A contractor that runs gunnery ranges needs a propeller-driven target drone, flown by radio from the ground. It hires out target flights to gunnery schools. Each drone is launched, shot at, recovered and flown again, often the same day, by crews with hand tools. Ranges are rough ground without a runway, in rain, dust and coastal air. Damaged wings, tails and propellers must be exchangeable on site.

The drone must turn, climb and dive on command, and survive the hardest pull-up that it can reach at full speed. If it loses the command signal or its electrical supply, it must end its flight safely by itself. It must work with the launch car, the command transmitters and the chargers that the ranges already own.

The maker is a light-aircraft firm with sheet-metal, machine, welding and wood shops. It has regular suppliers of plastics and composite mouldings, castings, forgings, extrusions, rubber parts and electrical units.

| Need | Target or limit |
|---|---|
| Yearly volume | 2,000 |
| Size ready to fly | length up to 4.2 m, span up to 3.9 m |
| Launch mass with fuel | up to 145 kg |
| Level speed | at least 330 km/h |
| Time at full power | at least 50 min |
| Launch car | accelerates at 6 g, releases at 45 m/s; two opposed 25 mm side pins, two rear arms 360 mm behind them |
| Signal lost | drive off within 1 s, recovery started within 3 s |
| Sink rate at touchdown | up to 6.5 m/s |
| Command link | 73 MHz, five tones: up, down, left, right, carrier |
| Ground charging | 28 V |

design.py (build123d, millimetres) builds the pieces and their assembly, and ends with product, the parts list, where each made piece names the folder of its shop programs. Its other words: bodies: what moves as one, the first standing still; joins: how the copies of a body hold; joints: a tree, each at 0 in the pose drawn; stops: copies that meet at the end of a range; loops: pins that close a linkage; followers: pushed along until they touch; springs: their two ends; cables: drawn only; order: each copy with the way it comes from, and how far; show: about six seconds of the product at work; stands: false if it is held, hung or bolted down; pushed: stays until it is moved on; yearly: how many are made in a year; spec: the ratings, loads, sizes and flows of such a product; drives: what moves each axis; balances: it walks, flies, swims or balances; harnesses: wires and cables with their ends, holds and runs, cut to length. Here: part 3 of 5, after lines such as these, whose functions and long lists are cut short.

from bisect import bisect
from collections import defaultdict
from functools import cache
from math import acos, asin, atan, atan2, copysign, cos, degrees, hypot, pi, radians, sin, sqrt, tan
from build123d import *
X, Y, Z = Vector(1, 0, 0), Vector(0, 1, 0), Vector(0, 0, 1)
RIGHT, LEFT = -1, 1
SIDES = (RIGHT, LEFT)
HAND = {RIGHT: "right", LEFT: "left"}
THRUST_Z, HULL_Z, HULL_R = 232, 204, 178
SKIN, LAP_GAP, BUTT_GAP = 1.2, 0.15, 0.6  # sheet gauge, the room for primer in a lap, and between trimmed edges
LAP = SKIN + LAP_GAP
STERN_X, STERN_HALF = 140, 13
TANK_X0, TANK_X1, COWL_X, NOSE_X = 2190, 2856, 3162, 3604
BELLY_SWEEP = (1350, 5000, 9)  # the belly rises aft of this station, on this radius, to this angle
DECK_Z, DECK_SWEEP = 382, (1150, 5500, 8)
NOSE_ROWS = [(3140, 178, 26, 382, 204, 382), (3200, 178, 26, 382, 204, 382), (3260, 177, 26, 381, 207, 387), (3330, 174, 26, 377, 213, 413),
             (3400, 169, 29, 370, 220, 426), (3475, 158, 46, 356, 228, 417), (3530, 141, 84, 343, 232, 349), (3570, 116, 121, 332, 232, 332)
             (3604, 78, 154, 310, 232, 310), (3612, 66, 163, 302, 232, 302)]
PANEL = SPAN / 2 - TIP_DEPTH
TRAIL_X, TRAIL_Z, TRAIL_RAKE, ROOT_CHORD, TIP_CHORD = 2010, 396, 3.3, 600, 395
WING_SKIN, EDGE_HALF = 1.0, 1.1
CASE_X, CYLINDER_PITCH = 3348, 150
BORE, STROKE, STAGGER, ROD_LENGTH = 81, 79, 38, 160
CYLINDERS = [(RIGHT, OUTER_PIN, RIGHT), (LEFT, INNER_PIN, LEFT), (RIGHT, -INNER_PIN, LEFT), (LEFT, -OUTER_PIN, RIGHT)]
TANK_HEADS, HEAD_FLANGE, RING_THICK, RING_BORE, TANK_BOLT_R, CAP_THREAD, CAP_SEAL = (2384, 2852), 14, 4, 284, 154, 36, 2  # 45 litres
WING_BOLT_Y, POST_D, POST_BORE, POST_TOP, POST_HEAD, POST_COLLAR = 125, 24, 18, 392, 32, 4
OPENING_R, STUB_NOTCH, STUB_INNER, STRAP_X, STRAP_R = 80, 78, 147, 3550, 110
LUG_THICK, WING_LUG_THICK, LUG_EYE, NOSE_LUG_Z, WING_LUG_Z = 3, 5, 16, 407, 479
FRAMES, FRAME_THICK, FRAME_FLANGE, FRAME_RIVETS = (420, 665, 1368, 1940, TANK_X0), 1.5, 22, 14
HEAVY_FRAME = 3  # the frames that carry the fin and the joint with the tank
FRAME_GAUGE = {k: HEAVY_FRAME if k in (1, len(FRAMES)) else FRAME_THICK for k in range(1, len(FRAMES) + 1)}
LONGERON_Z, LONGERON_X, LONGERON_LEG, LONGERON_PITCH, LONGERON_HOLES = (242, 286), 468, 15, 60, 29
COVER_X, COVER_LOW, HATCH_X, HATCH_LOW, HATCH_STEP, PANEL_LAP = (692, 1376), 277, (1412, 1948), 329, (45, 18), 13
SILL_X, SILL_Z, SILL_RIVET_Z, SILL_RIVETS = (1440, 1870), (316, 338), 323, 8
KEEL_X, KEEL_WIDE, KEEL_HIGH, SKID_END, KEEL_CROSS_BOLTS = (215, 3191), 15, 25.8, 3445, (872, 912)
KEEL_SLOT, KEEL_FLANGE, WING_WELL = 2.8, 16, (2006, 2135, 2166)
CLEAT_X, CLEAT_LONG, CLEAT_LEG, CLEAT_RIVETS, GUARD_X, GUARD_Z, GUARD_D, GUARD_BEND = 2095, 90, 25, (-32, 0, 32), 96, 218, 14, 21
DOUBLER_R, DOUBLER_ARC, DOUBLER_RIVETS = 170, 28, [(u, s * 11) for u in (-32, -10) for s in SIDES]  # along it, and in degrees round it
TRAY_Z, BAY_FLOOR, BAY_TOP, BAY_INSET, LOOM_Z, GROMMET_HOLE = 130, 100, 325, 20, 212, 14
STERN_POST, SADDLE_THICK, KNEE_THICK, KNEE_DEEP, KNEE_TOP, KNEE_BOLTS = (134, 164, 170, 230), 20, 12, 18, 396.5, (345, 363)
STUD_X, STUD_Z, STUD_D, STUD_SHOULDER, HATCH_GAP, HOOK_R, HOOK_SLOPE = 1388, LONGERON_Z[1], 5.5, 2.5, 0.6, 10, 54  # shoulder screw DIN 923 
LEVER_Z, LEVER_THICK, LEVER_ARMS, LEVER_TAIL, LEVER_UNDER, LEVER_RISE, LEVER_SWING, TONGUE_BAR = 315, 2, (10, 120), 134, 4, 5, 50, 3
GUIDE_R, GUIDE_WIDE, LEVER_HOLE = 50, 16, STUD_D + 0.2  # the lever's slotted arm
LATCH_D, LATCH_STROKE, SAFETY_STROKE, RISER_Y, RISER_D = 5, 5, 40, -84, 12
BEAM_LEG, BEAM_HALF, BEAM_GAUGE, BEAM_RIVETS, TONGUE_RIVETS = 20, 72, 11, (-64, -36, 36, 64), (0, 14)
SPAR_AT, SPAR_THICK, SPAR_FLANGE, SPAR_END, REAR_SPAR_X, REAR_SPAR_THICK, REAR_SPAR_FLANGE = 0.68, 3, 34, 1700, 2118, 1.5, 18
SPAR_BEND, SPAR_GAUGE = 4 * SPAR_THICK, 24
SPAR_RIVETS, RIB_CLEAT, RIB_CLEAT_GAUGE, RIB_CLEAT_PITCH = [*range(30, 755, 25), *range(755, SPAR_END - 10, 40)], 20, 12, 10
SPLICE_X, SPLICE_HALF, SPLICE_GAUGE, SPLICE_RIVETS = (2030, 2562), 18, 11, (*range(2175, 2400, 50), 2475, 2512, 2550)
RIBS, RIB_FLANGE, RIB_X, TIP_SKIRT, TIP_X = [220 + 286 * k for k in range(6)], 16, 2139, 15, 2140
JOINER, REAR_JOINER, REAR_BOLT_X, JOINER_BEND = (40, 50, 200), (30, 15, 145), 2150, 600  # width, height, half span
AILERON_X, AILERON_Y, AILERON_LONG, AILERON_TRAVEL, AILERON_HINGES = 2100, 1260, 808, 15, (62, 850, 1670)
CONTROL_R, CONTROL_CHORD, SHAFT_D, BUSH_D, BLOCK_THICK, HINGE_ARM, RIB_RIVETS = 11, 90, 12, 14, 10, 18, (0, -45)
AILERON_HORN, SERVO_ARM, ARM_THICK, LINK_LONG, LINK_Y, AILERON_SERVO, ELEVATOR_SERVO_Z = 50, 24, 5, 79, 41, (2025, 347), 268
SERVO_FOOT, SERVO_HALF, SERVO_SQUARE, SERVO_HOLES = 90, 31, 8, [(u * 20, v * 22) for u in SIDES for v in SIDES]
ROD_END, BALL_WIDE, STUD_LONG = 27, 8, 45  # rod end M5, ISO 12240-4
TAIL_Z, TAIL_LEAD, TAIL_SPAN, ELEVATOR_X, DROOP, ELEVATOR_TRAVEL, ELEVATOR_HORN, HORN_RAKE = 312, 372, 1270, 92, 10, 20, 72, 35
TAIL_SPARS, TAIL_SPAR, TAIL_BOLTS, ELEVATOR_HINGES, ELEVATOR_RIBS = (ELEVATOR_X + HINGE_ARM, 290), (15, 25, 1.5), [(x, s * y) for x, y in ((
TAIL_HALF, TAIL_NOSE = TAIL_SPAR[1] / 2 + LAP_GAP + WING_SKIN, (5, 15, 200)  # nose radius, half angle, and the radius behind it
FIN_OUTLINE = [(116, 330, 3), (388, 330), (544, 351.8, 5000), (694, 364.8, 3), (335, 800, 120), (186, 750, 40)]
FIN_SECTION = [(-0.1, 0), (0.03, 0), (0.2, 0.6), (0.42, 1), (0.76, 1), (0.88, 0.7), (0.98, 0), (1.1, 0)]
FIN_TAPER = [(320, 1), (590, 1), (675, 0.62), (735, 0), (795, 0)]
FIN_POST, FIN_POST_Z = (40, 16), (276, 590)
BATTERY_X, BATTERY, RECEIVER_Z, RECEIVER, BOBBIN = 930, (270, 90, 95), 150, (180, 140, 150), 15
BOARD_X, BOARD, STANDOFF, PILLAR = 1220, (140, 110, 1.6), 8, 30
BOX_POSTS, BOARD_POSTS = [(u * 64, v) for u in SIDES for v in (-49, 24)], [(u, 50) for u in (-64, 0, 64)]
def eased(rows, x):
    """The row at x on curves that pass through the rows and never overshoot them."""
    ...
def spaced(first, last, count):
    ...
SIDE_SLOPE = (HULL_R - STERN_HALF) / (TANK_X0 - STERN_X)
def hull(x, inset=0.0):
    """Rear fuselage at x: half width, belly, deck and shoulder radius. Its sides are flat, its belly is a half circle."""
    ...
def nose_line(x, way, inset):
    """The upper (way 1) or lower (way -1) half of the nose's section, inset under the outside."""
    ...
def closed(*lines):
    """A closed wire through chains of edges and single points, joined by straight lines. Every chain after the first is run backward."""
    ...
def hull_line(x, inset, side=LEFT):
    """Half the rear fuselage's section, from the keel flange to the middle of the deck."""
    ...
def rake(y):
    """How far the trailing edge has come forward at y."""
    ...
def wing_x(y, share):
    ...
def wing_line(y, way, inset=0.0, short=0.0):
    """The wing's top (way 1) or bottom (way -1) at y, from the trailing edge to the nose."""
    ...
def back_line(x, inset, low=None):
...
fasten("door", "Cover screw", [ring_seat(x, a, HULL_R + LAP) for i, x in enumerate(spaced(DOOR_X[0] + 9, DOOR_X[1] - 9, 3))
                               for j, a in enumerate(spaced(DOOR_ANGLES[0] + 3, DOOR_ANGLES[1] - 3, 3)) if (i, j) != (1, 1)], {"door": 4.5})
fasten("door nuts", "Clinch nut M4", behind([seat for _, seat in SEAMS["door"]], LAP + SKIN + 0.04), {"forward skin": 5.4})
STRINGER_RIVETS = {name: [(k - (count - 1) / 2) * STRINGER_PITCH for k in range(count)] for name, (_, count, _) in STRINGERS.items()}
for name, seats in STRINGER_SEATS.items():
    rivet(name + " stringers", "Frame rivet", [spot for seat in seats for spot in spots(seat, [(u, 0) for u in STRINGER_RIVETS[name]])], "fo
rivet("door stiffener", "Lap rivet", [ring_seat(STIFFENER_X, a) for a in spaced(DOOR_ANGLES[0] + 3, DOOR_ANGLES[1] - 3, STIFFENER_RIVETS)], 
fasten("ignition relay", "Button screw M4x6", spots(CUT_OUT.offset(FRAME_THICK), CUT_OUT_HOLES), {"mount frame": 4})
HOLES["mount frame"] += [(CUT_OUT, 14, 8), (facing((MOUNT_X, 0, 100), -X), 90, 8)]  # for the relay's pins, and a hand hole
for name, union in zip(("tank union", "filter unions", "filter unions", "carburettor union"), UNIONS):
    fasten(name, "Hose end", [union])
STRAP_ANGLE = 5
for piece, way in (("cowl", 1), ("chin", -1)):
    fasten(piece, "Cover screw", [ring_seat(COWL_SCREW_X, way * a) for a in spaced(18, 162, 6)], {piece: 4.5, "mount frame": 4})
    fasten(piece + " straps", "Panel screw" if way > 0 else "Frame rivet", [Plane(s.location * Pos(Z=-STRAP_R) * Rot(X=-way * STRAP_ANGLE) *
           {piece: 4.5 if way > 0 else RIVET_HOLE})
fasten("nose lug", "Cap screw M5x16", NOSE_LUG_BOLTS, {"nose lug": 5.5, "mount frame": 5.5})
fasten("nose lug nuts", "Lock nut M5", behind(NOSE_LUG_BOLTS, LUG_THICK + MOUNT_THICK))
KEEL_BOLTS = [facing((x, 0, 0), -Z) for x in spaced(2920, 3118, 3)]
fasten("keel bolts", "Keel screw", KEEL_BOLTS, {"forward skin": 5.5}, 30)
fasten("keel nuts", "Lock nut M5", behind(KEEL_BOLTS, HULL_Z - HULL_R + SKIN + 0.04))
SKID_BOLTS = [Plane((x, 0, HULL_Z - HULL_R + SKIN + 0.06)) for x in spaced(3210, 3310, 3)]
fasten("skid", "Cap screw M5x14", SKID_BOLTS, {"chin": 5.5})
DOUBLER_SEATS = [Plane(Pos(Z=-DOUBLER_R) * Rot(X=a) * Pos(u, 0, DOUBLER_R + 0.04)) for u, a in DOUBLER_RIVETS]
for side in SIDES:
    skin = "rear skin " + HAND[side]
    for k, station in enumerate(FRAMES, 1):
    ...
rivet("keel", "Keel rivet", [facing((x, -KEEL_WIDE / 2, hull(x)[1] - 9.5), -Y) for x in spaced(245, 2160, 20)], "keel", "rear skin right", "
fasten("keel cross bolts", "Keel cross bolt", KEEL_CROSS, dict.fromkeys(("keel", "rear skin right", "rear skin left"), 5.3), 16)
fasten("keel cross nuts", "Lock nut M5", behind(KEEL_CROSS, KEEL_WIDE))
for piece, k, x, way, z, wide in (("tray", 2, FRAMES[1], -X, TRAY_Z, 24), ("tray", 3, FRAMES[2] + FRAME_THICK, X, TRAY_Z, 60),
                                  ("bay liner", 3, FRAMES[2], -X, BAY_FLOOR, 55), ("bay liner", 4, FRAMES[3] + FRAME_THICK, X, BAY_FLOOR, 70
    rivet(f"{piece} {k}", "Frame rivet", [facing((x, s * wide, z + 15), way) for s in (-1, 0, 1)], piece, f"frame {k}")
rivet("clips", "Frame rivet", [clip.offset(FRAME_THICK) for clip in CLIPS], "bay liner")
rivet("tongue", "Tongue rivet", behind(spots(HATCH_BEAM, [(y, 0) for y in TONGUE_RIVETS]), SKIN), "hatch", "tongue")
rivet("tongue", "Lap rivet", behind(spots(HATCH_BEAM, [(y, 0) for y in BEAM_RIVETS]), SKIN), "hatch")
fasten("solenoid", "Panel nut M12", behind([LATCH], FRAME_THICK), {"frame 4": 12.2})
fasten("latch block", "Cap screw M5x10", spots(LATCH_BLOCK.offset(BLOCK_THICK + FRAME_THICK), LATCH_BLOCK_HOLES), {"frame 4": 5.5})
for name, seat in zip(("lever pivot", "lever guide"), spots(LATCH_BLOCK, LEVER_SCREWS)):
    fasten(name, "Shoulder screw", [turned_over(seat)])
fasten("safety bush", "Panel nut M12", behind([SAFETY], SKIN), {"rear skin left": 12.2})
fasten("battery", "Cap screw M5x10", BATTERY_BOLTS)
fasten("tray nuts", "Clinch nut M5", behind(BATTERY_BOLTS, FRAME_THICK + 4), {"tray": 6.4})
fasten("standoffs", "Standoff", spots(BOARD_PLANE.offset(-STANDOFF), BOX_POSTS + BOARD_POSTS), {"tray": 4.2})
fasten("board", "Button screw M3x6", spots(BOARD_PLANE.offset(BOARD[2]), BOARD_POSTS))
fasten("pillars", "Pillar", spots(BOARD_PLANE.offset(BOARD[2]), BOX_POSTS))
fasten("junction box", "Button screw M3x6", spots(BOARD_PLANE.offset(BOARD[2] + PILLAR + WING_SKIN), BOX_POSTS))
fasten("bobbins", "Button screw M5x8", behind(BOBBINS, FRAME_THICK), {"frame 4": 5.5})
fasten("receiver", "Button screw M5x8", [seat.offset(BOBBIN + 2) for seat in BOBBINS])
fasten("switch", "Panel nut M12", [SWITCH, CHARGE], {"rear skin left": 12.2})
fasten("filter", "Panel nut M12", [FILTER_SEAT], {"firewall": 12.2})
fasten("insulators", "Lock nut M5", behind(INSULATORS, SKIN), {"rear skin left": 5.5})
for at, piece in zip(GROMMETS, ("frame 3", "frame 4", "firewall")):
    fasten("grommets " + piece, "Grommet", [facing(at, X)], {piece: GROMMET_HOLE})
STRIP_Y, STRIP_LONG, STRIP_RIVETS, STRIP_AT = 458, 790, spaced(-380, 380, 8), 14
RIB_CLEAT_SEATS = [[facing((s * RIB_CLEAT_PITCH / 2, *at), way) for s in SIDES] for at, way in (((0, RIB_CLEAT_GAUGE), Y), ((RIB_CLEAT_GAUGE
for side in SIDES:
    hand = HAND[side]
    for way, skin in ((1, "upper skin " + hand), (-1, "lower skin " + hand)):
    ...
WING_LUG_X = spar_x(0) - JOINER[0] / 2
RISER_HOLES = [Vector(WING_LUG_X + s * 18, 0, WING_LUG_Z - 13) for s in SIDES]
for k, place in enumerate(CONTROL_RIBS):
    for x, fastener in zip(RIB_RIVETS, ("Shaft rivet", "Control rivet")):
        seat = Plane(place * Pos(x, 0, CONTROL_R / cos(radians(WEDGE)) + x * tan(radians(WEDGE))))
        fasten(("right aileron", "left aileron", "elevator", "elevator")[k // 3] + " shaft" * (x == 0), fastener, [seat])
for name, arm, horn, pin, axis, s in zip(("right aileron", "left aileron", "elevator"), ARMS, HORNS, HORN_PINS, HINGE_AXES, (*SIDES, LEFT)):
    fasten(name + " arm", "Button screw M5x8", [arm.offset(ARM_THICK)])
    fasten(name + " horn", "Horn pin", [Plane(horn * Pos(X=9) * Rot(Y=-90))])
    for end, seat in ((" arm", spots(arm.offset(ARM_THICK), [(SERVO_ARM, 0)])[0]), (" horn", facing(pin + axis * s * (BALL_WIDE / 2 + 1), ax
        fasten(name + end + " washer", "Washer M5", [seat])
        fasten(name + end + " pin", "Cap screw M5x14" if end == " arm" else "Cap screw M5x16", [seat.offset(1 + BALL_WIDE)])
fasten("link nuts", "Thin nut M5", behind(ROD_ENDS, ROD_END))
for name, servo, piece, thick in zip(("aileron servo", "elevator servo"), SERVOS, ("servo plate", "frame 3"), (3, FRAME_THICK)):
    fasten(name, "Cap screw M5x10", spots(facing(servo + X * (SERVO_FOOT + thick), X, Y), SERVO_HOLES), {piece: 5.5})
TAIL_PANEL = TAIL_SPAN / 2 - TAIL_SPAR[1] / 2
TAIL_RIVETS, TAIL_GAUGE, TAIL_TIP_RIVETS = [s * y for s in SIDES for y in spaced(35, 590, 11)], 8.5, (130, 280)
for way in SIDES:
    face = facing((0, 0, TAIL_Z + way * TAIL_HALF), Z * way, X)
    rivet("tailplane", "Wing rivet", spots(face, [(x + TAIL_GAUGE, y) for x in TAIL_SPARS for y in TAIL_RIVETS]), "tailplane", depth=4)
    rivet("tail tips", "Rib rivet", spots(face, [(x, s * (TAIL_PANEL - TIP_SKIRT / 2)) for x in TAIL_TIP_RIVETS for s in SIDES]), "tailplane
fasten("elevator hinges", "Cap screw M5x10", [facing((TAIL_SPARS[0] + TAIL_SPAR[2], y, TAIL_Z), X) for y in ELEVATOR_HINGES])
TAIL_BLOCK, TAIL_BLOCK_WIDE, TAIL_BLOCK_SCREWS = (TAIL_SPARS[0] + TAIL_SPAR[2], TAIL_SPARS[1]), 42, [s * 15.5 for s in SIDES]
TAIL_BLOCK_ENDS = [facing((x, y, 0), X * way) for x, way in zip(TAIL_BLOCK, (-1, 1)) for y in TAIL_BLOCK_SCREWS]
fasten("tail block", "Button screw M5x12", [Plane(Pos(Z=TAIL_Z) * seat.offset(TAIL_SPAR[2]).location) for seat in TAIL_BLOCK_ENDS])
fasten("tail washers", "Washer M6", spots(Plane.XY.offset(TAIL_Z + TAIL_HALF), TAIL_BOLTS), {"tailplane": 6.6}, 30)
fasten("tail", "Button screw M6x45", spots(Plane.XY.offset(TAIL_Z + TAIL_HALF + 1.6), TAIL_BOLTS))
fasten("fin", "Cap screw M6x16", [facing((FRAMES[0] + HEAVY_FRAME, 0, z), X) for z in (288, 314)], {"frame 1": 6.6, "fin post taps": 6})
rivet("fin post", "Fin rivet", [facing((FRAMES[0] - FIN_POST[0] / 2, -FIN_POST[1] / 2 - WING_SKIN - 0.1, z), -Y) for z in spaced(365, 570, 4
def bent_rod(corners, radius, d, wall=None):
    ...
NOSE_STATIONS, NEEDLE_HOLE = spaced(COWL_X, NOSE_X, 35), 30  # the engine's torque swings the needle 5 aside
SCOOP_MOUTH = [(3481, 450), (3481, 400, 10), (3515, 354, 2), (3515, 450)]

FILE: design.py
def bank_opening(side, way):
    """Where two cylinders stand out of the cowl (way 1) or the chin (way -1), seen from above."""
    middle, edge, points = CASE_X - side * STAGGER / 2, THRUST_Z + way * OPENING_R, []
    quarter = [(CYLINDER_PITCH / 2 + OPENING_R * cos(a), sin(a)) for a in spaced(0.25, pi / 2, 7)] + [(CYLINDER_PITCH / 4, 1)]
    for x, rise in [(middle - u, v) for u, v in quarter] + [(middle + u, v) for u, v in quarter[::-1]]:
        half, belly, back, mid, _ = eased(NOSE_ROWS, x)
        start = THRUST_Z if way > 0 else mid
        points.append(Vector(x, side * half * sqrt(1 - ((start + (edge - start) * rise - mid) / ((back if way > 0 else belly) - mid)) ** 2)))
    return Face(closed([Edge.make_spline(points)], (points[-1].X, side * 200), (points[0].X, side * 200)))


def nose_half(way, piece):
    skinned(lambda x, inset: nose_line(x, way, inset), NOSE_STATIONS, 0, SKIN)
    raised([bank_opening(side, way) for side in SIDES], Z * 400, Mode.SUBTRACT)
    pierced(piece)


def make_cowl():
    with BuildPart() as cowl:
        nose_half(1, "cowl")
        raised(outline(SCOOP_MOUTH, Plane.XZ.offset(100)), Y * 200, Mode.SUBTRACT)
        raised(disc(NEEDLE_HOLE, CARBURETTOR, (NEEDLE_X, 0)), Z * 150, Mode.SUBTRACT)
    return cowl.part


def make_chin():
    with BuildPart() as chin:
        nose_half(-1, "chin")
        for side, x, _ in CYLINDERS:  # room for the exhaust stubs as the engine moves on its mounts
            raised(oblong(STUB_NOTCH, 80, 8, at=(CASE_X + x, side * (STUB_INNER + 40))), Z * 400, Mode.SUBTRACT)
        add(block(COWL_X - 1, KEEL_X[1] + 0.5, -KEEL_WIDE / 2 - 1, KEEL_WIDE / 2 + 1, 0, 40), mode=Mode.SUBTRACT)
    return chin.part


def make_nose_strap():
    """Riveted inside the chin; the cowl is screwed to it."""
    with BuildPart() as strap:
        rolled(STRAP_R, -7, 7, 81, 18, -STRAP_R)
        punched(RIVET_HOLE, *[Plane(Pos(Z=-STRAP_R) * Rot(X=s * STRAP_ANGLE) * Pos(Z=STRAP_R)) for s in SIDES])
    return strap.part


def make_nose_skid():
    start = KEEL_X[1] + 1
    with BuildPart() as skid:
        with BuildSketch(Plane.XZ.offset(-KEEL_WIDE / 2)):
            with BuildLine():
                back = Spline(*[(x, eased(NOSE_ROWS, x)[1] - 0.08) for x in spaced(start, SKID_END, 18)])
                Polyline(back @ 0, (start, 0), (3310, 0))
                sole = TangentArc((3310, 0), back @ 1 - Y * 4, tangent=X)
                Line(sole @ 1, back @ 1)
            make_face()
        extrude(amount=KEEL_WIDE)
        for seat in SKID_BOLTS:
            drilled(4.2, 19, seat, tap=(5, 16))
    return skid.part


HULL_STATIONS = spaced(STERN_X, TANK_X0, 31)


def deck_openings(side):
    """The well under the wing, through which the receiver comes out, and the slot for the fin post."""
    aft, step, fore = WING_WELL
    return [[(aft, 0), (aft, side * 115, 10), (step, side * 115, 6), (step, side * 135, 6), (fore, side * 135, 6), (fore, 0)],
            [(TAIL_LEAD, 0), *[(x, side * (FIN_POST[1] + 1) / 2) for x in (TAIL_LEAD, FRAMES[0] + 1)], (FRAMES[0] + 1, 0)]]


def rear_skin(side):
    shoulder_line = lambda x: (x, hull(x)[2] - hull(x)[3])
    heel = KEEL_X[0] + 11
    with BuildPart() as skin:
        skinned(lambda x, inset: hull_line(x, inset, side), HULL_STATIONS, 0, SKIN)
        openings = [[shoulder_line(STERN_X - 1), shoulder_line(TAIL_LEAD + 2), (TAIL_LEAD + 2, 400), (STERN_X - 1, 400)],
                    [(STERN_X - 1, 0), (heel, 0), (heel, hull(heel)[1] - 3), (STERN_X - 1, hull(STERN_X - 1)[1] - 3)]]
        for (x0, x1), low in ((COVER_X, COVER_LOW + 18), (HATCH_X, HATCH_LOW + 11)):
            notch = [(x1 - HATCH_STEP[0] - PANEL_LAP, low), (x1 - HATCH_STEP[0] - PANEL_LAP, low + HATCH_STEP[1]), (x1 - PANEL_LAP, low + HATCH_STEP[1])]
            openings.append([(x0 + PANEL_LAP, low, 6), *(notch if x0 == HATCH_X[0] else [(x1 - PANEL_LAP, low, 6)]), (x1 - PANEL_LAP, 400), (x0 + PANEL_LAP, 400)])
        raised([outline(points, Plane.XZ) for points in openings], Y * side * 200, Mode.SUBTRACT)
        raised([outline(points, Plane.XY.offset(300)) for points in deck_openings(side)], Z * 100, Mode.SUBTRACT)
        pierced("rear skin " + HAND[side])
    return skin.part


def make_rear_skin_right():
    return rear_skin(RIGHT)


def make_rear_skin_left():
    return rear_skin(LEFT)


def frame_form(k, under, more=0.0):
    """The block that a frame's outside, or the face so far under it, encloses."""
    x, way = FRAMES[k - 1], 1 if FRAMES[k - 1] < TANK_X0 else -1
    # the main frame's flange points aft, and stays square so that it leaves its punch
    ring = lambda s: hull_ring(x + s, LAP + under) if way > 0 else hull_ring(x - FRAME_FLANGE, SKIN + 0.05 + under).translate(X * (FRAME_FLANGE - s))
    form = Solid.make_loft([ring(under), ring(FRAME_FLANGE + more)], True)
    return form.fillet(3 * FRAME_GAUGE[k] - under, form.faces().sort_by(Axis((0, 0, 0), X * way))[0].edges())


FRAME_WINDOWS = {k: corners_of(wide, high, wide / 2, (0, z)) for k, wide, high, z in ((1, 30, 108, 219), (2, 56, 160, 250), (5, RING_BORE, RING_BORE, HULL_Z))}


def frame(k):
    x = FRAMES[k - 1]
    with BuildPart() as former:
        add(frame_form(k, 0))
        add(frame_form(k, FRAME_GAUGE[k]), mode=Mode.SUBTRACT)
        inner = hull(x)[0] - LONGERON_LEG - 2.5
        if x < TANK_X0:  # notches for the longerons
            raised([oblong(60, LONGERON_LEG + 3, 1.5, Plane.YZ.offset(x - 1), (s * (inner + 30), z)) for s in SIDES for z in LONGERON_Z], X * 30, Mode.SUBTRACT)
        if k in FRAME_WINDOWS:
            raised(outline(FRAME_WINDOWS[k], Plane.YZ.offset(x - 4)), X * 8, Mode.SUBTRACT)
        pierced(f"frame {k}")
    return former.part


def make_fin_frame():
    return frame(1)


def make_tray_frame():
    return frame(2)


def make_servo_frame():
    return frame(3)


def make_latch_frame():
    return frame(4)


def make_main_frame():
    return frame(5)


LONGERON_STEP = LONGERON_PITCH * hypot(1, SIDE_SLOPE)
LONGERON_RIVETS = [(k - (LONGERON_HOLES - 1) / 2) * LONGERON_STEP for k in range(LONGERON_HOLES)]
LONGERON_HALF, LONGERON_MIDDLE = round(LONGERON_RIVETS[-1] + 10), LONGERON_X + LONGERON_PITCH * (LONGERON_HOLES - 1) / 2


def angle_section(leg, wall, x):
    return outline([(0, 0), (leg, 0), (leg, wall), (wall, wall), (wall, leg), (0, leg)], Plane.YZ.offset(x))


def riveted_angle(half, holes):
    """holes: place along the angle, and diameter."""
    with BuildPart() as angle:
        raised(angle_section(LONGERON_LEG, FRAME_THICK, -half), X * 2 * half)
        for x, d in holes:
            punched(d, Plane((x, LONGERON_LEG / 2, 0)))
    return angle.part


ANGLES = {"Longeron": (LONGERON_HALF, [*[(x, RIVET_HOLE) for x in LONGERON_RIVETS], ((STUD_X - LONGERON_MIDDLE) * hypot(1, SIDE_SLOPE), 5.4)]),
          **{name.capitalize() + " stringer": (rivets[-1] + 8, [(x, RIVET_HOLE) for x in rivets]) for name, rivets in STRINGER_RIVETS.items()}}


def make_longeron():
    return riveted_angle(*ANGLES["Longeron"])


def make_long_stringer():
    return riveted_angle(*ANGLES["Long stringer"])


def make_short_stringer():
    return riveted_angle(*ANGLES["Short stringer"])


def sill_line(x, inset, side, trim=0):
    half, _, deck, shoulder = hull(x, inset)
    return [Edge.make_three_point_arc(*[(x, side * (half - shoulder + sqrt(shoulder ** 2 - (z - deck + shoulder) ** 2)), z) for z in spaced(SILL_Z[0] - trim, SILL_Z[1] + trim, 3)])]


def sill_strip(side):
    """Doubles the skin along the parachute's opening."""
    with BuildPart() as strip:
        skinned(lambda x, inset: sill_line(x, inset, side), spaced(*SILL_X, 7), LAP, SKIN)
        pierced("sill strip " + HAND[side])
    return strip.part


def make_sill_strip_right():
    return sill_strip(RIGHT)


def make_sill_strip_left():
    return sill_strip(LEFT)


def make_cleat_doubler():
    with BuildPart() as doubler:
        rolled(DOUBLER_R - LAP, -CLEAT_LONG / 2, CLEAT_LONG / 2, 90 - DOUBLER_ARC / 2, DOUBLER_ARC, -DOUBLER_R)
        punched(RIVET_HOLE, *DOUBLER_SEATS, *spots(Plane.XY, [(u, 0) for u in CLEAT_RIVETS]))
    return doubler.part


CLEAT_GAUGE = 14


def make_launch_cleat():
    """The catapult car's rear arms bear on it."""
    with BuildPart() as cleat:
        raised(angle_section(CLEAT_LEG, 3, -CLEAT_LONG / 2), X * CLEAT_LONG)
        end = CLEAT_LONG / 2
        raised(outline([(-end, 0), (end, 0), (end - CLEAT_LEG, CLEAT_LEG), (CLEAT_LEG - end, CLEAT_LEG)], Plane.XZ), Y * CLEAT_LEG, Mode.INTERSECT)
        punched(RIVET_HOLE, *spots(Plane.XY, [(u, CLEAT_GAUGE) for u in CLEAT_RIVETS]))
        punched(10, facing((0, 0, CLEAT_GAUGE), Y))
    return cleat.part


KEEL_SECTION = [(0, -KEEL_WIDE / 2 + 2), (2, -KEEL_WIDE / 2), (KEEL_HIGH, -KEEL_WIDE / 2), (KEEL_HIGH, -KEEL_SLOT / 2 - 2.5), (KEEL_HIGH - 2.5, -KEEL_SLOT / 2),
                (KEEL_HIGH - KEEL_FLANGE - 0.5, -KEEL_SLOT / 2)]
KEEL_SECTION += [(z, -y) for z, y in KEEL_SECTION[::-1]]

KEEL_RISE = (-X).rotate(Axis.Y, BELLY_SWEEP[2])
KEEL_BEND = BELLY_SWEEP[1] + HULL_Z - HULL_R
KEEL_KNEE = Vector(BELLY_SWEEP[0], 0, KEEL_BEND) + (Z * -KEEL_BEND).rotate(Axis.Y, BELLY_SWEEP[2])
KEEL_HEEL = KEEL_KNEE + KEEL_RISE * (KEEL_KNEE.X - KEEL_X[0])


def make_keel():
    """An extrusion that takes the landing; its slot holds the flanges of both rear skins."""
    with BuildPart() as keel:
        with BuildLine() as sole:
            Line((KEEL_X[1], 0, 0), (BELLY_SWEEP[0], 0, 0))
            add(Edge.make_tangent_arc((BELLY_SWEEP[0], 0, 0), -X, KEEL_KNEE))
            Line(KEEL_KNEE, KEEL_HEEL)
        sweep(outline(KEEL_SECTION, Plane((KEEL_X[1], 0, 0), Z, -X)), sole.line)
        pierced("keel")
        for seat in KEEL_BOLTS:
            turned([(0, 0), (5.6, 0), (2.75, -2.85), (2.75, -30), (0, -30)], seat, Mode.SUBTRACT)
    return keel.part


GUARD_FOOT = KEEL_HEEL + KEEL_RISE.rotate(Axis.Y, 90) * 10
GUARD_PATH = [GUARD_FOOT, GUARD_FOOT + KEEL_RISE * ((GUARD_X - GUARD_FOOT.X) / KEEL_RISE.X), (GUARD_X, 0, GUARD_Z), (STERN_POST[0], 0, GUARD_Z)]


def make_tail_guard():
    return bent_rod(GUARD_PATH, GUARD_BEND, GUARD_D)


def hull_plan(x0, x1, inset, z):
    return outline([(x, s * hull(x, inset)[0]) for x, s in ((x0, -1), (x1, -1), (x1, 1), (x0, 1))], Plane.XY.offset(z))


def piloted(piece):
    for seat, d, depth in HOLES[piece]:
        drilled(d, depth, seat)


def make_stern_post():
    x0, x1, z0, z1 = STERN_POST
    with BuildPart() as post:
        raised(hull_plan(x0, x1, SKIN + 0.05, z0), Z * (z1 - z0))
        piloted("stern post")
    return post.part


def make_tail_saddle():
    top = Plane.XY.offset(TAIL_Z - TAIL_HALF)
    with BuildPart() as saddle:
        raised(hull_plan(STERN_X, TAIL_LEAD, SKIN + 0.05, top.origin.Z), Z * -SADDLE_THICK)
        drilled(6, SADDLE_THICK, top, TAIL_BOLTS)
        piloted("saddle")
    return saddle.part


def make_wing_knee():
    """The rear spar sits on it; its leg is bolted through the main frame to the tank ring."""
    web, x = TANK_X0 - HEAVY_FRAME, REAR_BOLT_X
    with BuildPart() as knee:
        foot, back = KNEE_FEET[0] - 9, web - KNEE_DEEP
        points = [(web, foot), (web, 371), (x + 16, 371, 6), (x + 7, KNEE_TOP), (x - 6, KNEE_TOP), (x - 6, 350, 10), (back, 315, 10), (back, foot)]
        raised(outline(points, Plane.XZ.offset(KNEE_THICK / 2)), Y * KNEE_THICK)
        drilled(5, 20, Plane((x, 0, KNEE_TOP)), tap=(6, 17))
        drilled(5, 20, facing((web, 0, 0), X, Y), [(0, z) for z in KNEE_BOLTS], tap=(6, 17))
        drilled(6.4, 20, facing((web, 0, 0), X, Y), [(0, z) for z in KNEE_FEET])
    return knee.part


def trough(k, z, inset, high, radius, end):
    """A tapered floor between frame k and the next, with two walls and a tab at each end."""
    x0, x1, t = FRAMES[k - 1] + 3 * FRAME_THICK, FRAMES[k] - 2 * FRAME_THICK, FRAME_THICK
    edge = lambda x: hull(x)[0] - inset - radius - t
    right = [(x0, 5 - edge(x0)), (x0 + end, -edge(x0 + end)), (x1 - end, -edge(x1 - end)), (x1, -0.7 * edge(x1))]
    folded(right + [(x, -y) for x, y in right[::-1]], Plane.XY.offset(z), t, {1: (high, 90, radius), 5: (high, 90, radius), 3: (24, 90, t), 7: (24, 90, t)})


def make_equipment_tray():
    with BuildPart() as tray:
        trough(2, TRAY_Z, 12, 30, FRAME_THICK, 6)
        pierced("tray")
    return tray.part


def make_bay_liner():
    with BuildPart() as liner:
        trough(3, BAY_FLOOR, BAY_INSET, BAY_TOP - BAY_FLOOR, 15, 45)
        pierced("bay liner")
    return liner.part


def panel_line(x, inset):
    return back_line(x, inset, COVER_LOW - 2)


def deck_panel(stations, gap, side_view, piece):
    skinned(panel_line, stations, -SKIN - gap, SKIN)
    raised(Plane.XZ.offset(200).location * side_view, Y * 400, Mode.INTERSECT)
    pierced(piece)


def make_radio_cover():
    with BuildPart() as cover:
        deck_panel(spaced(*COVER_X, 11), LAP_GAP, outline([*[(x, COVER_LOW, 6) for x in COVER_X], *[(x, 400) for x in COVER_X[::-1]]]), "radio cover")
    return cover.part


HATCH_STATIONS = spaced(STUD_X - HOOK_R - 1, HATCH_X[1], 11)
HATCH_HEEL = Vector(HATCH_X[0] - STUD_X, DECK_Z + HATCH_GAP - STUD_Z)
HATCH_OPENS = round(degrees(atan2(HATCH_HEEL.X, HATCH_HEEL.Y) + acos((DECK_Z + LAP - STUD_Z) / HATCH_HEEL.length)), 1)  # its aft edge then meets the radio cover


def make_hatch():
    """Its two hooks hold on their studs only while the tongue butts against the deck. Once its nose has risen, the wind lifts it off,
    and it leaves with the drogue that it is tied to."""
    (x0, x1), (long, high) = HATCH_X, HATCH_STEP
    ear = [(STUD_X + s * u, STUD_Z + s * v) for s, (u, v) in ((1, polar(HOOK_R - 0.05, 140)), (-1, polar(HOOK_R - 0.05, 135)))]
    with BuildSketch() as side_view:
        add(outline([(x0, 400), (x0, HATCH_LOW, 12), *ear, (x0 + 34, HATCH_LOW, 12), (x1 - long, HATCH_LOW, 3), (x1 - long, HATCH_LOW + high, 3), (x1, HATCH_LOW + high, 3), (x1, 400)]))
        with Locations((STUD_X, STUD_Z)):
            Circle(HOOK_R)
        add(Pos(STUD_X, STUD_Z) * Rot(Z=HOOK_SLOPE) * oblong(2 * HOOK_R + STUD_D + 0.6, STUD_D + 0.6, STUD_D / 2 + 0.3, at=(-HOOK_R, 0)), mode=Mode.SUBTRACT)
    with BuildPart() as hatch:
        deck_panel(HATCH_STATIONS, HATCH_GAP, side_view.face(), "hatch")
        raised(oblong(60, RISER_D + 4, 6, at=(x1, RISER_Y)), Z * 400, Mode.SUBTRACT)  # lets the riser out
    return hatch.part


BEAM_SEATS = [facing((y, BEAM_GAUGE, 0), -Z) for y in BEAM_RIVETS + TONGUE_RIVETS]


def make_hatch_beam():
    """Carries the tongue's pull out to the hatch's shoulders."""
    with BuildPart() as beam:
        raised(angle_section(BEAM_LEG, FRAME_THICK, -BEAM_HALF), X * 2 * BEAM_HALF)
        punched(RIVET_HOLE, *BEAM_SEATS)
    return beam.part


TONGUE = Plane((LEVER.origin.X + LEVER_THICK / 2, -LEVER_ARMS[0] - LEVER_THICK / 2, LEVER_Z), -X, Y)


def make_latch_tongue():
    top, fore, aft = DECK_Z + HATCH_GAP - FRAME_THICK - 2 * LEVER_THICK - LEVER_Z, TONGUE.origin.X - (HATCH_X[1] - PANEL_LAP - 0.4), 13
    with BuildPart() as tongue:
        folded([(aft, top), (fore, top), (fore, -TONGUE_BAR / 2, 2), (aft, -TONGUE_BAR / 2, 2)], TONGUE, LEVER_THICK, {0: (32, 90, LEVER_THICK)})
        raised(oblong(5, 16, 0.5, TONGUE, (0, TONGUE_BAR / 2 + 8)), Y * LEVER_THICK, Mode.SUBTRACT)
        pierced("tongue")
    return tongue.part


def guide_arc(wide, start):
    with BuildSketch() as arc:
        SlotArc(Edge.make_circle(GUIDE_R, start_angle=start, end_angle=LEVER_SWING), wide)
    return arc.face()


def make_latch_lever():
    """Its fork holds the tongue and its tail rests on the solenoid's bolt, which so carries a twelfth of the hatch's 170 N. Shutting the hatch swings it back up."""
    jaw, root, under = -TONGUE_BAR / 2, 2.5 - LEVER_ARMS[0], -LEVER_UNDER
    fork = [(-8, 7.5, 5), (-14, 5, 1.5), (-14, jaw + 4), (root, jaw + 4, 0.5), (root, jaw, 0.5), (-19, jaw), (-19, jaw - 3, 1.5), (-6, -7.5, 5)]
    with BuildPart() as lever:
        raised(outline([(LEVER_TAIL, under, 1), (LEVER_TAIL, 2, 2), (8, 7.5, 5), *fork, (8, -7.5, 5), (14, under, 5)]), Z * LEVER_THICK)
        raised(guide_arc(GUIDE_WIDE, -2 * LEVER_RISE), Z * LEVER_THICK)
        fillet(lever.edges(Select.NEW).filter_by(Axis.Z), 2)
        raised(guide_arc(LEVER_HOLE, -LEVER_RISE), Z * LEVER_THICK, Mode.SUBTRACT)  # the screw in it keeps the tail over the bolt, and ends the swing
        punched(LEVER_HOLE, Plane.XY)
    return lever.part


def make_latch_block():
    top = Plane.XY.offset(BLOCK_THICK)
    with BuildPart() as body:
        raised(oblong(GUIDE_R + 14, 34, 4, at=(GUIDE_R / 2, -8)), Z * BLOCK_THICK)
        for d, points in ((4, LEVER_SCREWS), (5, LATCH_BLOCK_HOLES)):
            drilled(d, BLOCK_THICK, top, points)
    return body.part


# ======== Wing

BOLT_ACCESS = {1: [(POST_X, 16), (REAR_BOLT_X, 12)], -1: [(POST_X, POST_D + 2)]}  # station and diameter, in the upper and the lower skin


def knee_slot(side):
    return corners_of(22, KNEE_THICK + 3, 1.5, (REAR_BOLT_X + 3, side * WING_BOLT_Y))


def wing_skin(side, way):
    piece = ("upper skin " if way > 0 else "lower skin ") + HAND[side]
    with BuildPart() as skin:
        skinned(lambda y, inset: wing_line(y, way, inset, BUTT_GAP / 2), (side * 0.2, side * PANEL), 0, WING_SKIN)
        cuts = [RAKED[side] * oblong(2 * (REAR_SPAR_X - 4 - TRAIL_X), AILERON_LONG + 4, 2, at=(TRAIL_X, side * AILERON_Y)), *[disc(d, at=(x, side * WING_BOLT_Y)) for x, d in BOLT_ACCESS[way]]]
        if way > 0:
            cuts += [oblong(72, WING_LUG_THICK + 2, 2, at=(WING_LUG_X, 0))]
        else:
            cuts += [outline(knee_slot(side)), oblong(2 * (REAR_SPAR_X + 0.5 - TRAIL_X), 120, 4, at=(TRAIL_X, 0))]
        raised(cuts, Z * 500, Mode.SUBTRACT)
        pierced(piece)
    return skin.part


def make_upper_skin_right():
    return wing_skin(RIGHT, 1)


def make_upper_skin_left():
    return wing_skin(LEFT, 1)


def make_lower_skin_right():
    return wing_skin(RIGHT, -1)


def make_lower_skin_left():
    return wing_skin(LEFT, -1)


WING_LAP = WING_SKIN + LAP_GAP


def strip_line(y, inset):
    top, bottom = (wing_line(y, way, inset)[1] for way in (1, -1))
    x = wing_x(y, 0.945)
    return [top.trim(place_of(top, x), 1), bottom.trim(place_of(bottom, x), 1).reversed()]


def nose_strip(side):
    """Joins the two skins along the leading edge."""
    with BuildPart() as strip:
        skinned(strip_line, (side * 2, side * SPAR_END), WING_LAP, WING_SKIN)
        pierced("nose strip " + HAND[side])
    return strip.part


def make_nose_strip_right():
    return nose_strip(RIGHT)


def make_nose_strip_left():
    return nose_strip(LEFT)


def spar(side, plane, start, thick, bend, flange, edge, folds):
    """A channel that opens forward; edge(y, way) is the height of its outside corner."""
    end = SPAR_END / plane.x_dir.Y - 2
    corner = lambda u, way: (u, edge(u * plane.x_dir.Y, way) - way * (bend + thick) * tan(radians(folds[way > 0] / 2)))
    folded([corner(start, -1), corner(end, -1), corner(end, 1), corner(start, 1)], plane, thick, {0: (flange, folds[0], bend), 2: (flange, folds[1], bend)})
    if side == RIGHT:
        mirror(about=Plane.XZ, mode=Mode.REPLACE)


def spar_channel(side):
    with BuildPart() as channel:
        spar(side, spar_plane(LEFT), WING_LUG_THICK / 2 + 0.2, SPAR_THICK, SPAR_BEND, SPAR_FLANGE, lambda y, way: wing_seat(spar_x(y) + SPAR_GAUGE, y, way, WING_SKIN + 0.3).origin.Z, (90, 90))
        pierced("main spar " + HAND[side])
    return channel.part


def main_spar(side):
    with BuildPart() as channel:
        add(spar_channel(side))
        pierced("spar web " + HAND[side])
    return channel.part


def rear_spar_holes(side):
    """Rivet holes in the flanges, screw holes in the web."""
    holes = [(Plane(RAKED[side].inverse() * seat.location), d) for seat, d, _ in HOLES["rear spar " + HAND[side]]]
    return [(seat if d == RIVET_HOLE else facing((REAR_SPAR_X, seat.origin.Y, AILERON_Z), -X), d) for seat, d in holes]


def rear_spar(side):
    with BuildPart() as channel:
        spar(side, Plane.YZ.offset(REAR_SPAR_X), SERVO_HALF + 9, REAR_SPAR_THICK, REAR_SPAR_THICK, REAR_SPAR_FLANGE,
             lambda y, way: wing_seat(REAR_SPAR_X, 1, way, WING_LAP).origin.Z, (90 + BOTTOM_SLOPE, 90 - TOP_SLOPE))
        for seat, d in rear_spar_holes(side):
            punched(d, seat, depth=5)
    return channel.part


def make_main_spar_right():
    return main_spar(RIGHT)


def make_main_spar_left():
    return main_spar(LEFT)


def make_rear_spar_right():
    return rear_spar(RIGHT)


def make_rear_spar_left():
    return rear_spar(LEFT)


def rib_form(k, under, more=0.0):
    """The block that a rib's outside, or the face so far under it, encloses; y = 0 is its rivet line."""
    y = RIBS[k - 1]
    web, mouth = (closed(*[wing_line(y, way, WING_LAP + under + draft) for way in (1, -1)]) for draft in (0.1, -0.05))
    form = Solid.make_loft([web, mouth.translate(Y * (RIB_FLANGE - under + more))], True)
    form = (form & block(RIB_X + rake(y) - min(more, 1), spar_x(y) - 2 + min(more, 1), 0, PANEL + 99, 0, 500)).solid().translate(Y * (under - y - 10))
    web = form.faces().sort_by(Axis.Y)[0]
    return form.fillet(3 * WING_SKIN - under, web.edges() - web.edges().filter_by(Axis.Z))


def rib_windows(k):
    """Lightening holes: centre and diameter."""
    y, holes = RIBS[k - 1], []
    for x in spaced(RIB_X + rake(y), spar_x(y) - RIB_CLEAT, 7)[1::2]:
        top, bottom = (wing_seat(x, y, way).origin.Z for way in (1, -1))
        holes.append((facing((x, -10, (top + bottom) / 2), Y), round(top - bottom - 19)))
    return holes


def rib_rivets(k):
    return [Plane(Pos(Y=-RIBS[k - 1]) * seat.location) for seat, _, _ in HOLES[f"rib {k}"]]


def rib(k):
    with BuildPart() as former:
        add(rib_form(k, 0))
        add(rib_form(k, WING_SKIN, 1), mode=Mode.SUBTRACT)
        for seat, d in rib_windows(k):
            punched(d, seat)
        punched(RIVET_HOLE + 0.1, *rib_rivets(k), depth=4)
    return former.part


def make_rib_1():
    return rib(1)


def make_rib_2():
    return rib(2)


def make_rib_3():
    return rib(3)


def make_rib_4():
    return rib(4)


def make_rib_5():
    return rib(5)


def make_rib_6():
    return rib(6)


def make_rib_cleat():
    with BuildPart() as cleat:
        raised(angle_section(RIB_CLEAT, FRAME_THICK, -RIB_CLEAT_PITCH - 1), X * 2 * (RIB_CLEAT_PITCH + 1))
        punched(RIVET_HOLE, *RIB_CLEAT_SEATS[0], *RIB_CLEAT_SEATS[1])
    return cleat.part


def splice_line(y, inset):
    flat, curve = wing_line(0, 1, inset)
    return [edge.translate(Y * y) for edge in (flat.trim(place_of(flat, SPLICE_X[0]), 1), curve.trim(0, place_of(curve, SPLICE_X[1])))]


SPLICE_INSET, LUG_SLOT = -WING_SKIN - 0.05, corners_of(76, WING_LUG_THICK + 2, 2, (WING_LUG_X, 0))


def make_splice_strap():
    """Covers and joins the seam of the upper skins."""
    with BuildPart() as strap:
        skinned(splice_line, (-SPLICE_HALF, SPLICE_HALF), SPLICE_INSET, WING_SKIN)
        raised(outline(LUG_SLOT), Z * 500, Mode.SUBTRACT)
        pierced("splice strap")
    return strap.part


def make_spar_joiner():
    wide, high, half = JOINER
    right, left = ([tuple(spar_plane(side).from_local_coords((half, 0, -back)))[:2] for back in (0, wide)] for side in SIDES)
    top = Plane.XY.offset(POST_TOP + high)
    with BuildPart() as joiner:
        raised(outline([right[1], right[0], (spar_x(0), 0, JOINER_BEND + wide / 2), *left, (spar_x(0) - wide / cos(SWEEP), 0, JOINER_BEND - wide / 2)], top), Z * -high)
        drilled(8.5, high, top, [(POST_X, s * WING_BOLT_Y) for s in SIDES])
        for seat, d, _ in HOLES["joiner"]:
            drilled(d, wide + SPAR_THICK, seat)
    return joiner.part


REAR_JOINER_TAPS = [seat.offset(-grip) for name, grip in (("rear joiner", REAR_SPAR_THICK), ("servo plate", 3)) for _, seat in SEAMS[name]]


def make_rear_joiner():
    (wide, high, half), x = REAR_JOINER, REAR_SPAR_X + REAR_SPAR_THICK
    arm = [(REAR_SPAR_X, SERVO_HALF), *[tuple((RAKED[LEFT] * Pos(u, v)).position)[:2] for u, v in ((x, SERVO_HALF + 6), (x, half), (x + wide, half), (x + wide, SERVO_HALF))]]
    with BuildPart() as joiner:
        raised(outline(arm + [(u, -v) for u, v in arm[::-1]], Plane.XY.offset(KNEE_TOP)), Z * high)
        drilled(6.6, high, Plane.XY.offset(KNEE_TOP + high), [(REAR_BOLT_X, s * WING_BOLT_Y) for s in SIDES])
        for seat in REAR_JOINER_TAPS:
            drilled(4.2, 17, seat, tap=(5, 14))
        pierced("rear joiner")
    return joiner.part


WING_LUG_PLANE = Plane((WING_LUG_X, WING_LUG_THICK / 2, POST_TOP), X, -Y)


def make_wing_lug():
    """It stands over the balance point and takes the hoist and the parachute's riser. The spar joiner passes through it, and the two spars shut it in;
    its tail is forked on the rear joiner, against the drogue's pull aft."""
    (wide, high, _), eye = JOINER, WING_LUG_Z - POST_TOP
    half = [(29.5, -6.5, 4), (29.5, high + 8, 3), (36, high + 16, 3)]
    root, under = REAR_SPAR_X + REAR_JOINER[0] + 4 - WING_LUG_X, KNEE_TOP - POST_TOP - 0.1
    over, tip = under + REAR_JOINER[1] + 0.15, root - 12
    fork = [(root, over + 8), (tip, over + 6.5, 1), (tip, over + 1.3), (root, over), (root, under), (tip, under), (tip, under - 4, 1), (root + 20, under - 4, 20)]
    with BuildPart() as lug:
        raised(outline([*half, (0, eye + 26, 15), (-36, high + 16, 3), (-31, high + 8, 3), (-37.5, high - 3, 6), *fork, (-52.5, 6, 20), (-29.5, -6.5, 4)], WING_LUG_PLANE), Y * -WING_LUG_THICK)
        raised(oblong(wide + 0.8, high + 0.4, 0, WING_LUG_PLANE, (0, high / 2 - 0.2)), Y * -WING_LUG_THICK, Mode.SUBTRACT)
        punched(LUG_EYE, facing((WING_LUG_X, 0, WING_LUG_Z), Y))
        punched(6, *[facing(at, Y) for at in RISER_HOLES])
    return lug.part


STRIP_SECTION = [(x, s * x * tan(radians(WEDGE))) for x, s in ((5, -1), (24, -1), (24, 1), (5, 1))]


def make_trailing_strip():
    with BuildPart() as strip:
        raised(outline(STRIP_SECTION, Plane.XZ.offset(STRIP_LONG / 2)), Y * STRIP_LONG)
        punched(RIVET_HOLE, *spots(Plane.XY, [(STRIP_AT, y) for y in STRIP_RIVETS]))
    return strip.part


def tip_form(side, inset, skirt=TIP_SKIRT, aft=TIP_X):
    """The tip's sections are half rounds, each as wide as the wing is thick there."""
    nose, root, sections = wing_x(PANEL, 1) - inset, side * PANEL, []
    for t in spaced(0.03, 1, 20):
        x = nose - (nose - aft) * t * t
        top, bottom = (Vector(x, root, wing_seat(x, root, way, inset).origin.Z) for way in (1, -1))
        inward = Y * -side * skirt
        sections.append(closed([Edge.make_line(top + inward, top), Edge.make_tangent_arc(top, Y * side, bottom), Edge.make_line(bottom, bottom + inward)]))
    return Solid.make_loft(sections)


def wing_tip(side):
    with BuildPart() as tip:
        add(tip_form(side, WING_LAP))
        add(tip_form(side, WING_LAP + WING_SKIN, TIP_SKIRT + 5, TIP_X - 2), mode=Mode.SUBTRACT)
        pierced("wing tip " + HAND[side])
    return tip.part


def make_wing_tip_right():
    return wing_tip(RIGHT)


def make_wing_tip_left():
    return wing_tip(LEFT)


def make_servo_plate():
    top, bottom = AILERON_Z + 9, AILERON_SERVO[1] - 32
    with BuildPart() as plate:
        raised(oblong(60, top - bottom, 4, Plane.YZ.offset(REAR_SPAR_X - 3), (0, (top + bottom) / 2)), X * 3)
        pierced("servo plate")
    return plate.part


# ======== Ailerons and elevator: one section, hinged at its origin

def control_line(y, inset, aft=CONTROL_CHORD):
    r, c, s = CONTROL_R - inset, cos(radians(WEDGE)), sin(radians(WEDGE))
    at = lambda run, way: Vector(-r * s - run * c, y, way * (r * c - run * s))
    return [Edge.make_line(at(aft - 1, 1), at(0, 1)), Edge.make_three_point_arc(at(0, 1), (r, y, 0), at(0, -1)), Edge.make_line(at(0, -1), at(aft - 1, -1))]


def control_skin(length, ribs):
    raised(Face(closed(control_line(-length / 2, 0), control_line(-length / 2, WING_SKIN))), Y * length)
    drilled(RIVET_HOLE + 0.1, 30, Plane.XY.offset(15), [(x, y) for x in RIB_RIVETS for y in ribs])


def make_aileron():
    with BuildPart() as aileron:
        control_skin(AILERON_LONG, AILERON_RIBS)
    return aileron.part


def make_elevator():
    with BuildPart() as elevator:
        control_skin(TAIL_SPAN, [s * y for s in SIDES for y in ELEVATOR_RIBS])
        slots = [oblong(40, BLOCK_THICK + 2, 2, Plane.XY.offset(-15), (8, y)) for y in ELEVATOR_HINGES[::2]]
        raised([*slots, oblong(60, 28, 2, Plane.XY.offset(-15), (4, 2.5))], Z * 30, Mode.SUBTRACT)
    return elevator.part


def make_control_rib():
    with BuildPart() as former:
        raised(Face(closed(control_line(-BLOCK_THICK / 2, WING_SKIN + 0.1, 62))), Y * BLOCK_THICK)
        drilled(SHAFT_D + 0.1, 20, facing(Y * 10, Y))
        drilled(RIVET_HOLE, 30, Plane.XY.offset(15), [(x, 0) for x in RIB_RIVETS])
    return former.part


AILERON_SHAFT = (LINK_Y + HORN_OFFSET - BLOCK_THICK / 2, AILERON_HINGES[-1] + 6)
AILERON_SHAFT_HOLES = [*[(Plane((0, AILERON_Y + y, 0)), RIVET_HOLE) for y in AILERON_RIBS], (facing((0, LINK_Y + HORN_OFFSET, 0), X), 3)]
ELEVATOR_SHAFT_HOLES = [*[(Plane((0, s * y, 0)), RIVET_HOLE) for s in SIDES for y in ELEVATOR_RIBS], (facing((0, HORN_OFFSET, 0), X.rotate(Axis.Y, HORN_RAKE)), 3)]
SHAFT_TUBE, SHAFT_GROUND = (12.5, 2), SHAFT_D - 0.04  # centreless ground; the journals are masked for painting


def torque_tube(y0, y1, holes):
    bore = SHAFT_TUBE[0] / 2 - SHAFT_TUBE[1]
    with BuildPart() as tube:
        turned([(bore, y0), (SHAFT_GROUND / 2, y0), (SHAFT_GROUND / 2, y1), (bore, y1)], facing((0, 0, 0), Y, (1, 0, 1)))
        for seat, d in holes:
            drilled(d, 20, seat.offset(10))
    return tube.part


def make_aileron_shaft():
    return torque_tube(*AILERON_SHAFT, AILERON_SHAFT_HOLES)


def make_elevator_shaft():
    return torque_tube(-TAIL_SPAN / 2, TAIL_SPAN / 2, ELEVATOR_SHAFT_HOLES)


PLATE_PLANE = Plane.XZ.offset(-BLOCK_THICK / 2)


def make_hinge_block():
    with BuildPart() as hinge:
        raised(outline([(-9, -9, 9), (HINGE_ARM, -9), (HINGE_ARM, 9), (-9, 9, 9)], PLATE_PLANE), Y * -BLOCK_THICK)
        drilled(BUSH_D, 20, facing(Y * 10, Y))
        drilled(5, 13, facing(X * HINGE_ARM, X))
    return hinge.part


def horn(arm):
    with BuildPart() as lever:
        raised(outline([(-9.5, 9.5, 9.5), (-9.5, -6), (-7, -arm - 7, 6.5), (7, -arm - 7, 6.5), (9.5, -6), (9.5, 9.5, 9.5)], PLATE_PLANE), Y * -BLOCK_THICK)
        drilled(SHAFT_D + 0.02, 20, facing(Y * 10, Y))
        drilled(5, 20, facing((0, 10, -arm), Y))
        drilled(3, 24, facing(X * 12, X))
    return lever.part


def make_aileron_horn():
    return horn(AILERON_HORN)


def make_elevator_horn():
    return horn(ELEVATOR_HORN)


def make_servo_arm():
    with BuildPart() as arm:
        raised(outline([(-11, -12, 10), (SERVO_ARM + 8, -7, 7), (SERVO_ARM + 8, 7, 7), (-11, 12, 10)]), Z * ARM_THICK)
        raised(Rot(Z=ARM_CLOCK) * oblong(SERVO_SQUARE + 0.1, SERVO_SQUARE + 0.1, 0.5), Z * ARM_THICK, Mode.SUBTRACT)
        drilled(5, 10, Plane.XY.offset(ARM_THICK), [(SERVO_ARM, 0)])
    return arm.part


PUSHROD_D, PLUG_STUD, PLUG_COLLAR, PLUG_LONG = 12, 20, 3, 18
PUSHROD_LONG = round((ARM_PINS[2] - HORN_PINS[2]).length - 2 * (ROD_END + 14))


def make_pushrod():
    return sleeve(PUSHROD_D - 2, PUSHROD_D, PUSHROD_LONG)

def make_pushrod_plug():
    r = PUSHROD_D / 2
    with BuildPart() as plug:
        turned([(0, -PLUG_LONG), (r - 1.5, -PLUG_LONG), (r - 1, 0.5 - PLUG_LONG), (r - 1, 0), (r, 0), (r, PLUG_COLLAR), (2.5, PLUG_COLLAR),
                (2.5, PLUG_COLLAR + PLUG_STUD - 0.5), (2, PLUG_COLLAR + PLUG_STUD), (0, PLUG_COLLAR + PLUG_STUD)])
    return plug.part


# ======== Tailplane and fin

def tail_section(inset, aft=TAIL_SPARS[0] - 4):
    """Corners (x, height above the chord) from the lower aft edge round the nose."""
    (nose, angle, bend), half = TAIL_NOSE, TAIL_HALF - inset
    apex = TAIL_LEAD - nose + (nose - inset) / sin(radians(angle))
    knee = apex - half / tan(radians(angle))
    return [(aft, -half), (knee, -half, bend - inset), (apex, 0, nose - inset), (knee, half, bend - inset), (aft, half)]


def make_tailplane():
    with BuildPart() as skin:
        raised(outline(tail_section(0) + tail_section(WING_SKIN)[::-1], Plane((0, -TAIL_PANEL, TAIL_Z), X, -Y)), Y * 2 * TAIL_PANEL)
        pierced("tailplane")
    return skin.part


TAIL_SPAR_HALF = TAIL_PANEL - TIP_SKIRT - 2.5


TAIL_CHANNEL = [(0, TAIL_SPAR[1] / 2), (TAIL_SPAR[0], TAIL_SPAR[1] / 2), *[(x, TAIL_SPAR[1] / 2 - TAIL_SPAR[2]) for x in TAIL_SPAR[::2]]]
TAIL_CHANNEL += [(x, -z) for x, z in TAIL_CHANNEL[::-1]]


def make_tail_spar():
    with BuildPart() as channel:
        raised(outline(TAIL_CHANNEL, Plane.XZ.offset(TAIL_SPAR_HALF)), Y * 2 * TAIL_SPAR_HALF)
        drilled(RIVET_HOLE, 30, Plane.XY.offset(15), [(TAIL_GAUGE, y) for y in TAIL_RIVETS])
        punched(5.2, *[facing((0, y, 0), X) for y in (*ELEVATOR_HINGES, *TAIL_BLOCK_SCREWS)])
    return channel.part


TAIL_REBATE, TAIL_BLOCK_WINDOWS = TAIL_SPAR[2] + 0.1, [corners_of(long, 28, 9, (x, 0)) for x, long in ((157, 44), (230, 60))]
HINGE_SCREW_ROOM = facing((TAIL_BLOCK[0], ELEVATOR_HINGES[1], 0), -X)


def make_tail_block():
    """The tailplane's centre rib: both spars are screwed to it, and four bolts hold it on the saddle."""
    half, top = TAIL_BLOCK_WIDE / 2, TAIL_SPAR[1] / 2
    with BuildPart() as packing:
        add(block(*TAIL_BLOCK, -half, half, -top, top))
        add([block(0, TAIL_BLOCK[0] + TAIL_SPAR[0], -half, half, s * top, s * (top - TAIL_REBATE)) for s in SIDES], mode=Mode.SUBTRACT)
        raised([outline(corners, Plane.XY.offset(-top)) for corners in TAIL_BLOCK_WINDOWS], Z * 2 * top, Mode.SUBTRACT)
        drilled(6.6, 30, Plane.XY.offset(15), TAIL_BOLTS)
        drilled(10, 6, HINGE_SCREW_ROOM)
        for seat in TAIL_BLOCK_ENDS:
            drilled(4.2, 14, seat, tap=(5, 12))
    return packing.part


def tail_tip_form(inset, skirt=TIP_SKIRT, aft=TAIL_SPARS[0] - 4):
    section = outline(tail_section(inset, aft), Plane.XZ)
    with BuildPart() as form:
        revolve(section.split(Plane.XY), Axis((0, 0, 0), -X), 180)
        raised(section, Y * -skirt)
    return form.part


def make_tail_tip():
    with BuildPart() as tip:
        add(tail_tip_form(WING_LAP))
        add(tail_tip_form(WING_LAP + WING_SKIN, TIP_SKIRT + 5, ELEVATOR_X), mode=Mode.SUBTRACT)
        drilled(RIVET_HOLE, 30, Plane.XY.offset(15), [(x, -TIP_SKIRT / 2) for x in TAIL_TIP_RIVETS])
    return tip.part


FIN_STATIONS = spaced(FIN_TAPER[0][0], FIN_TAPER[-1][0], 33)


def fin_line(z, inset, side):
    aft, lead = (a[0] + (b[0] - a[0]) * (z - a[1]) / (b[1] - a[1]) for a, b in (FIN_OUTLINE[::5], FIN_OUTLINE[3:5]))
    half, places = FIN_POST[1] / 2 * eased(FIN_TAPER, z)[0], spaced(-0.03, 1.03, 54)
    return [Edge.make_spline([Vector(aft + u * (lead - aft), side * (half * eased(FIN_SECTION, u)[0] + WING_SKIN + 0.04 - inset), z) for u in places], parameters=places)]


def fin_half(side):
    with BuildPart() as half:
        skinned(lambda z, inset: fin_line(z, inset, side), FIN_STATIONS, 0, WING_SKIN)
        raised(outline(FIN_OUTLINE, Plane.XZ.offset(20)), Y * 40, Mode.INTERSECT)
        pierced("fin")
    return half.part


def make_fin_right():
    return fin_half(RIGHT)


def make_fin_left():
    return fin_half(LEFT)


def make_fin_post():
    with BuildPart() as post:
        add(block(FRAMES[0] - FIN_POST[0], FRAMES[0], -FIN_POST[1] / 2, FIN_POST[1] / 2, *FIN_POST_Z))
        pierced("fin")
        for seat, _, _ in HOLES["fin post taps"]:
            drilled(5, 20, seat.offset(-HEAVY_FRAME), tap=(6, 17))
    return post.part


# ======== Radio and supply

def make_relay_board():
    with BuildPart() as board:
        raised(oblong(*BOARD[:2], 0), Z * BOARD[2])
        drilled(3.2, 3, Plane.XY.offset(2), BOX_POSTS + BOARD_POSTS)
    return board.part


BOX_PLANE = facing(Z * WING_SKIN, -Z, X)


def make_junction_box():
    """Covers the relays and leaves the row of plugs free."""
    with BuildPart() as box:
        corners = [(-70, -30), (70, -30), (72, -28), (72, 55), (70, 57), (-70, 57), (-72, 55), (-72, -28)]
        folded(corners, BOX_PLANE, WING_SKIN, dict.fromkeys((0, 2, 4, 6), (PILLAR - 3, 90, WING_SKIN)))
        punched(3.4, *spots(Plane.XY, BOX_POSTS))
    return box.part


# ======== Bought units

SERVO_SOCKET, BATTERY_SOCKET, RADIO_SOCKETS = Vector(45, 0, -41), Vector(BATTERY[0] / 2 + 6, 0, 60), [(60, 40), (20, 40)]
SERVO_END, SWITCH_DEEP, INSULATOR_HIGH, INSULATOR_STUD = SERVO_HALF + ARM_THICK - 0.2, 20, 36, 12
SOLENOID_D, SOLENOID_POLE, LATCH_SPRING = 32, 20, (52, 60)


def make_servo_case():
    with BuildPart() as case:
        raised(oblong(SERVO_FOOT + 15, 70, 5, Plane.XZ.offset(SERVO_HALF - 1), (SERVO_FOOT / 2 - 7.5, 0)), Y * 2 * (SERVO_HALF - 1))
        raised(disc(14, Plane(SERVO_SOCKET)), Z * 6)
        turned([(0, -31), (6.03, -31), (6.03, -5.05), (10, -5.05), (10, 5.05), (6.03, 5.05), (6.03, 31), (0, 31)], Plane.XZ, Mode.SUBTRACT)
        drilled(5, 11, Plane.YZ.offset(SERVO_FOOT), SERVO_HOLES)
    return case.part


def make_servo_shaft():
    with BuildPart() as shaft:
        turned([(0, -SERVO_HALF), (6, -SERVO_HALF), (6, -5), (9.5, -5), (9.5, 5), (6, 5), (6, SERVO_HALF), (0, SERVO_HALF)], Plane.XZ)
        raised(oblong(SERVO_SQUARE, SERVO_SQUARE, 0.8, Plane.XZ.offset(SERVO_END)), Y * 2 * SERVO_END)
        for s in SIDES:
            drilled(5, 11, facing(Y * s * SERVO_END, Y * s))
    return shaft.part


def make_rod_end():
    with BuildPart() as body:
        raised(disc(16, Plane.XZ.offset(3)), Y * 6)
        turned([(2.5, -ROD_END), (4.5, -ROD_END), (4.5, -10), (3, -7), (0, -7), (0, 12 - ROD_END), (2.5, 12 - ROD_END)])
        Sphere(5.58, mode=Mode.SUBTRACT)
    return body.part


def make_rod_end_ball():
    with BuildPart() as ball:
        Sphere(5.55, rotation=(90, 0, 0))
        Box(12, BALL_WIDE, 12, mode=Mode.INTERSECT)
        drilled(5, 12, facing(Y * 6, Y))
    return ball.part
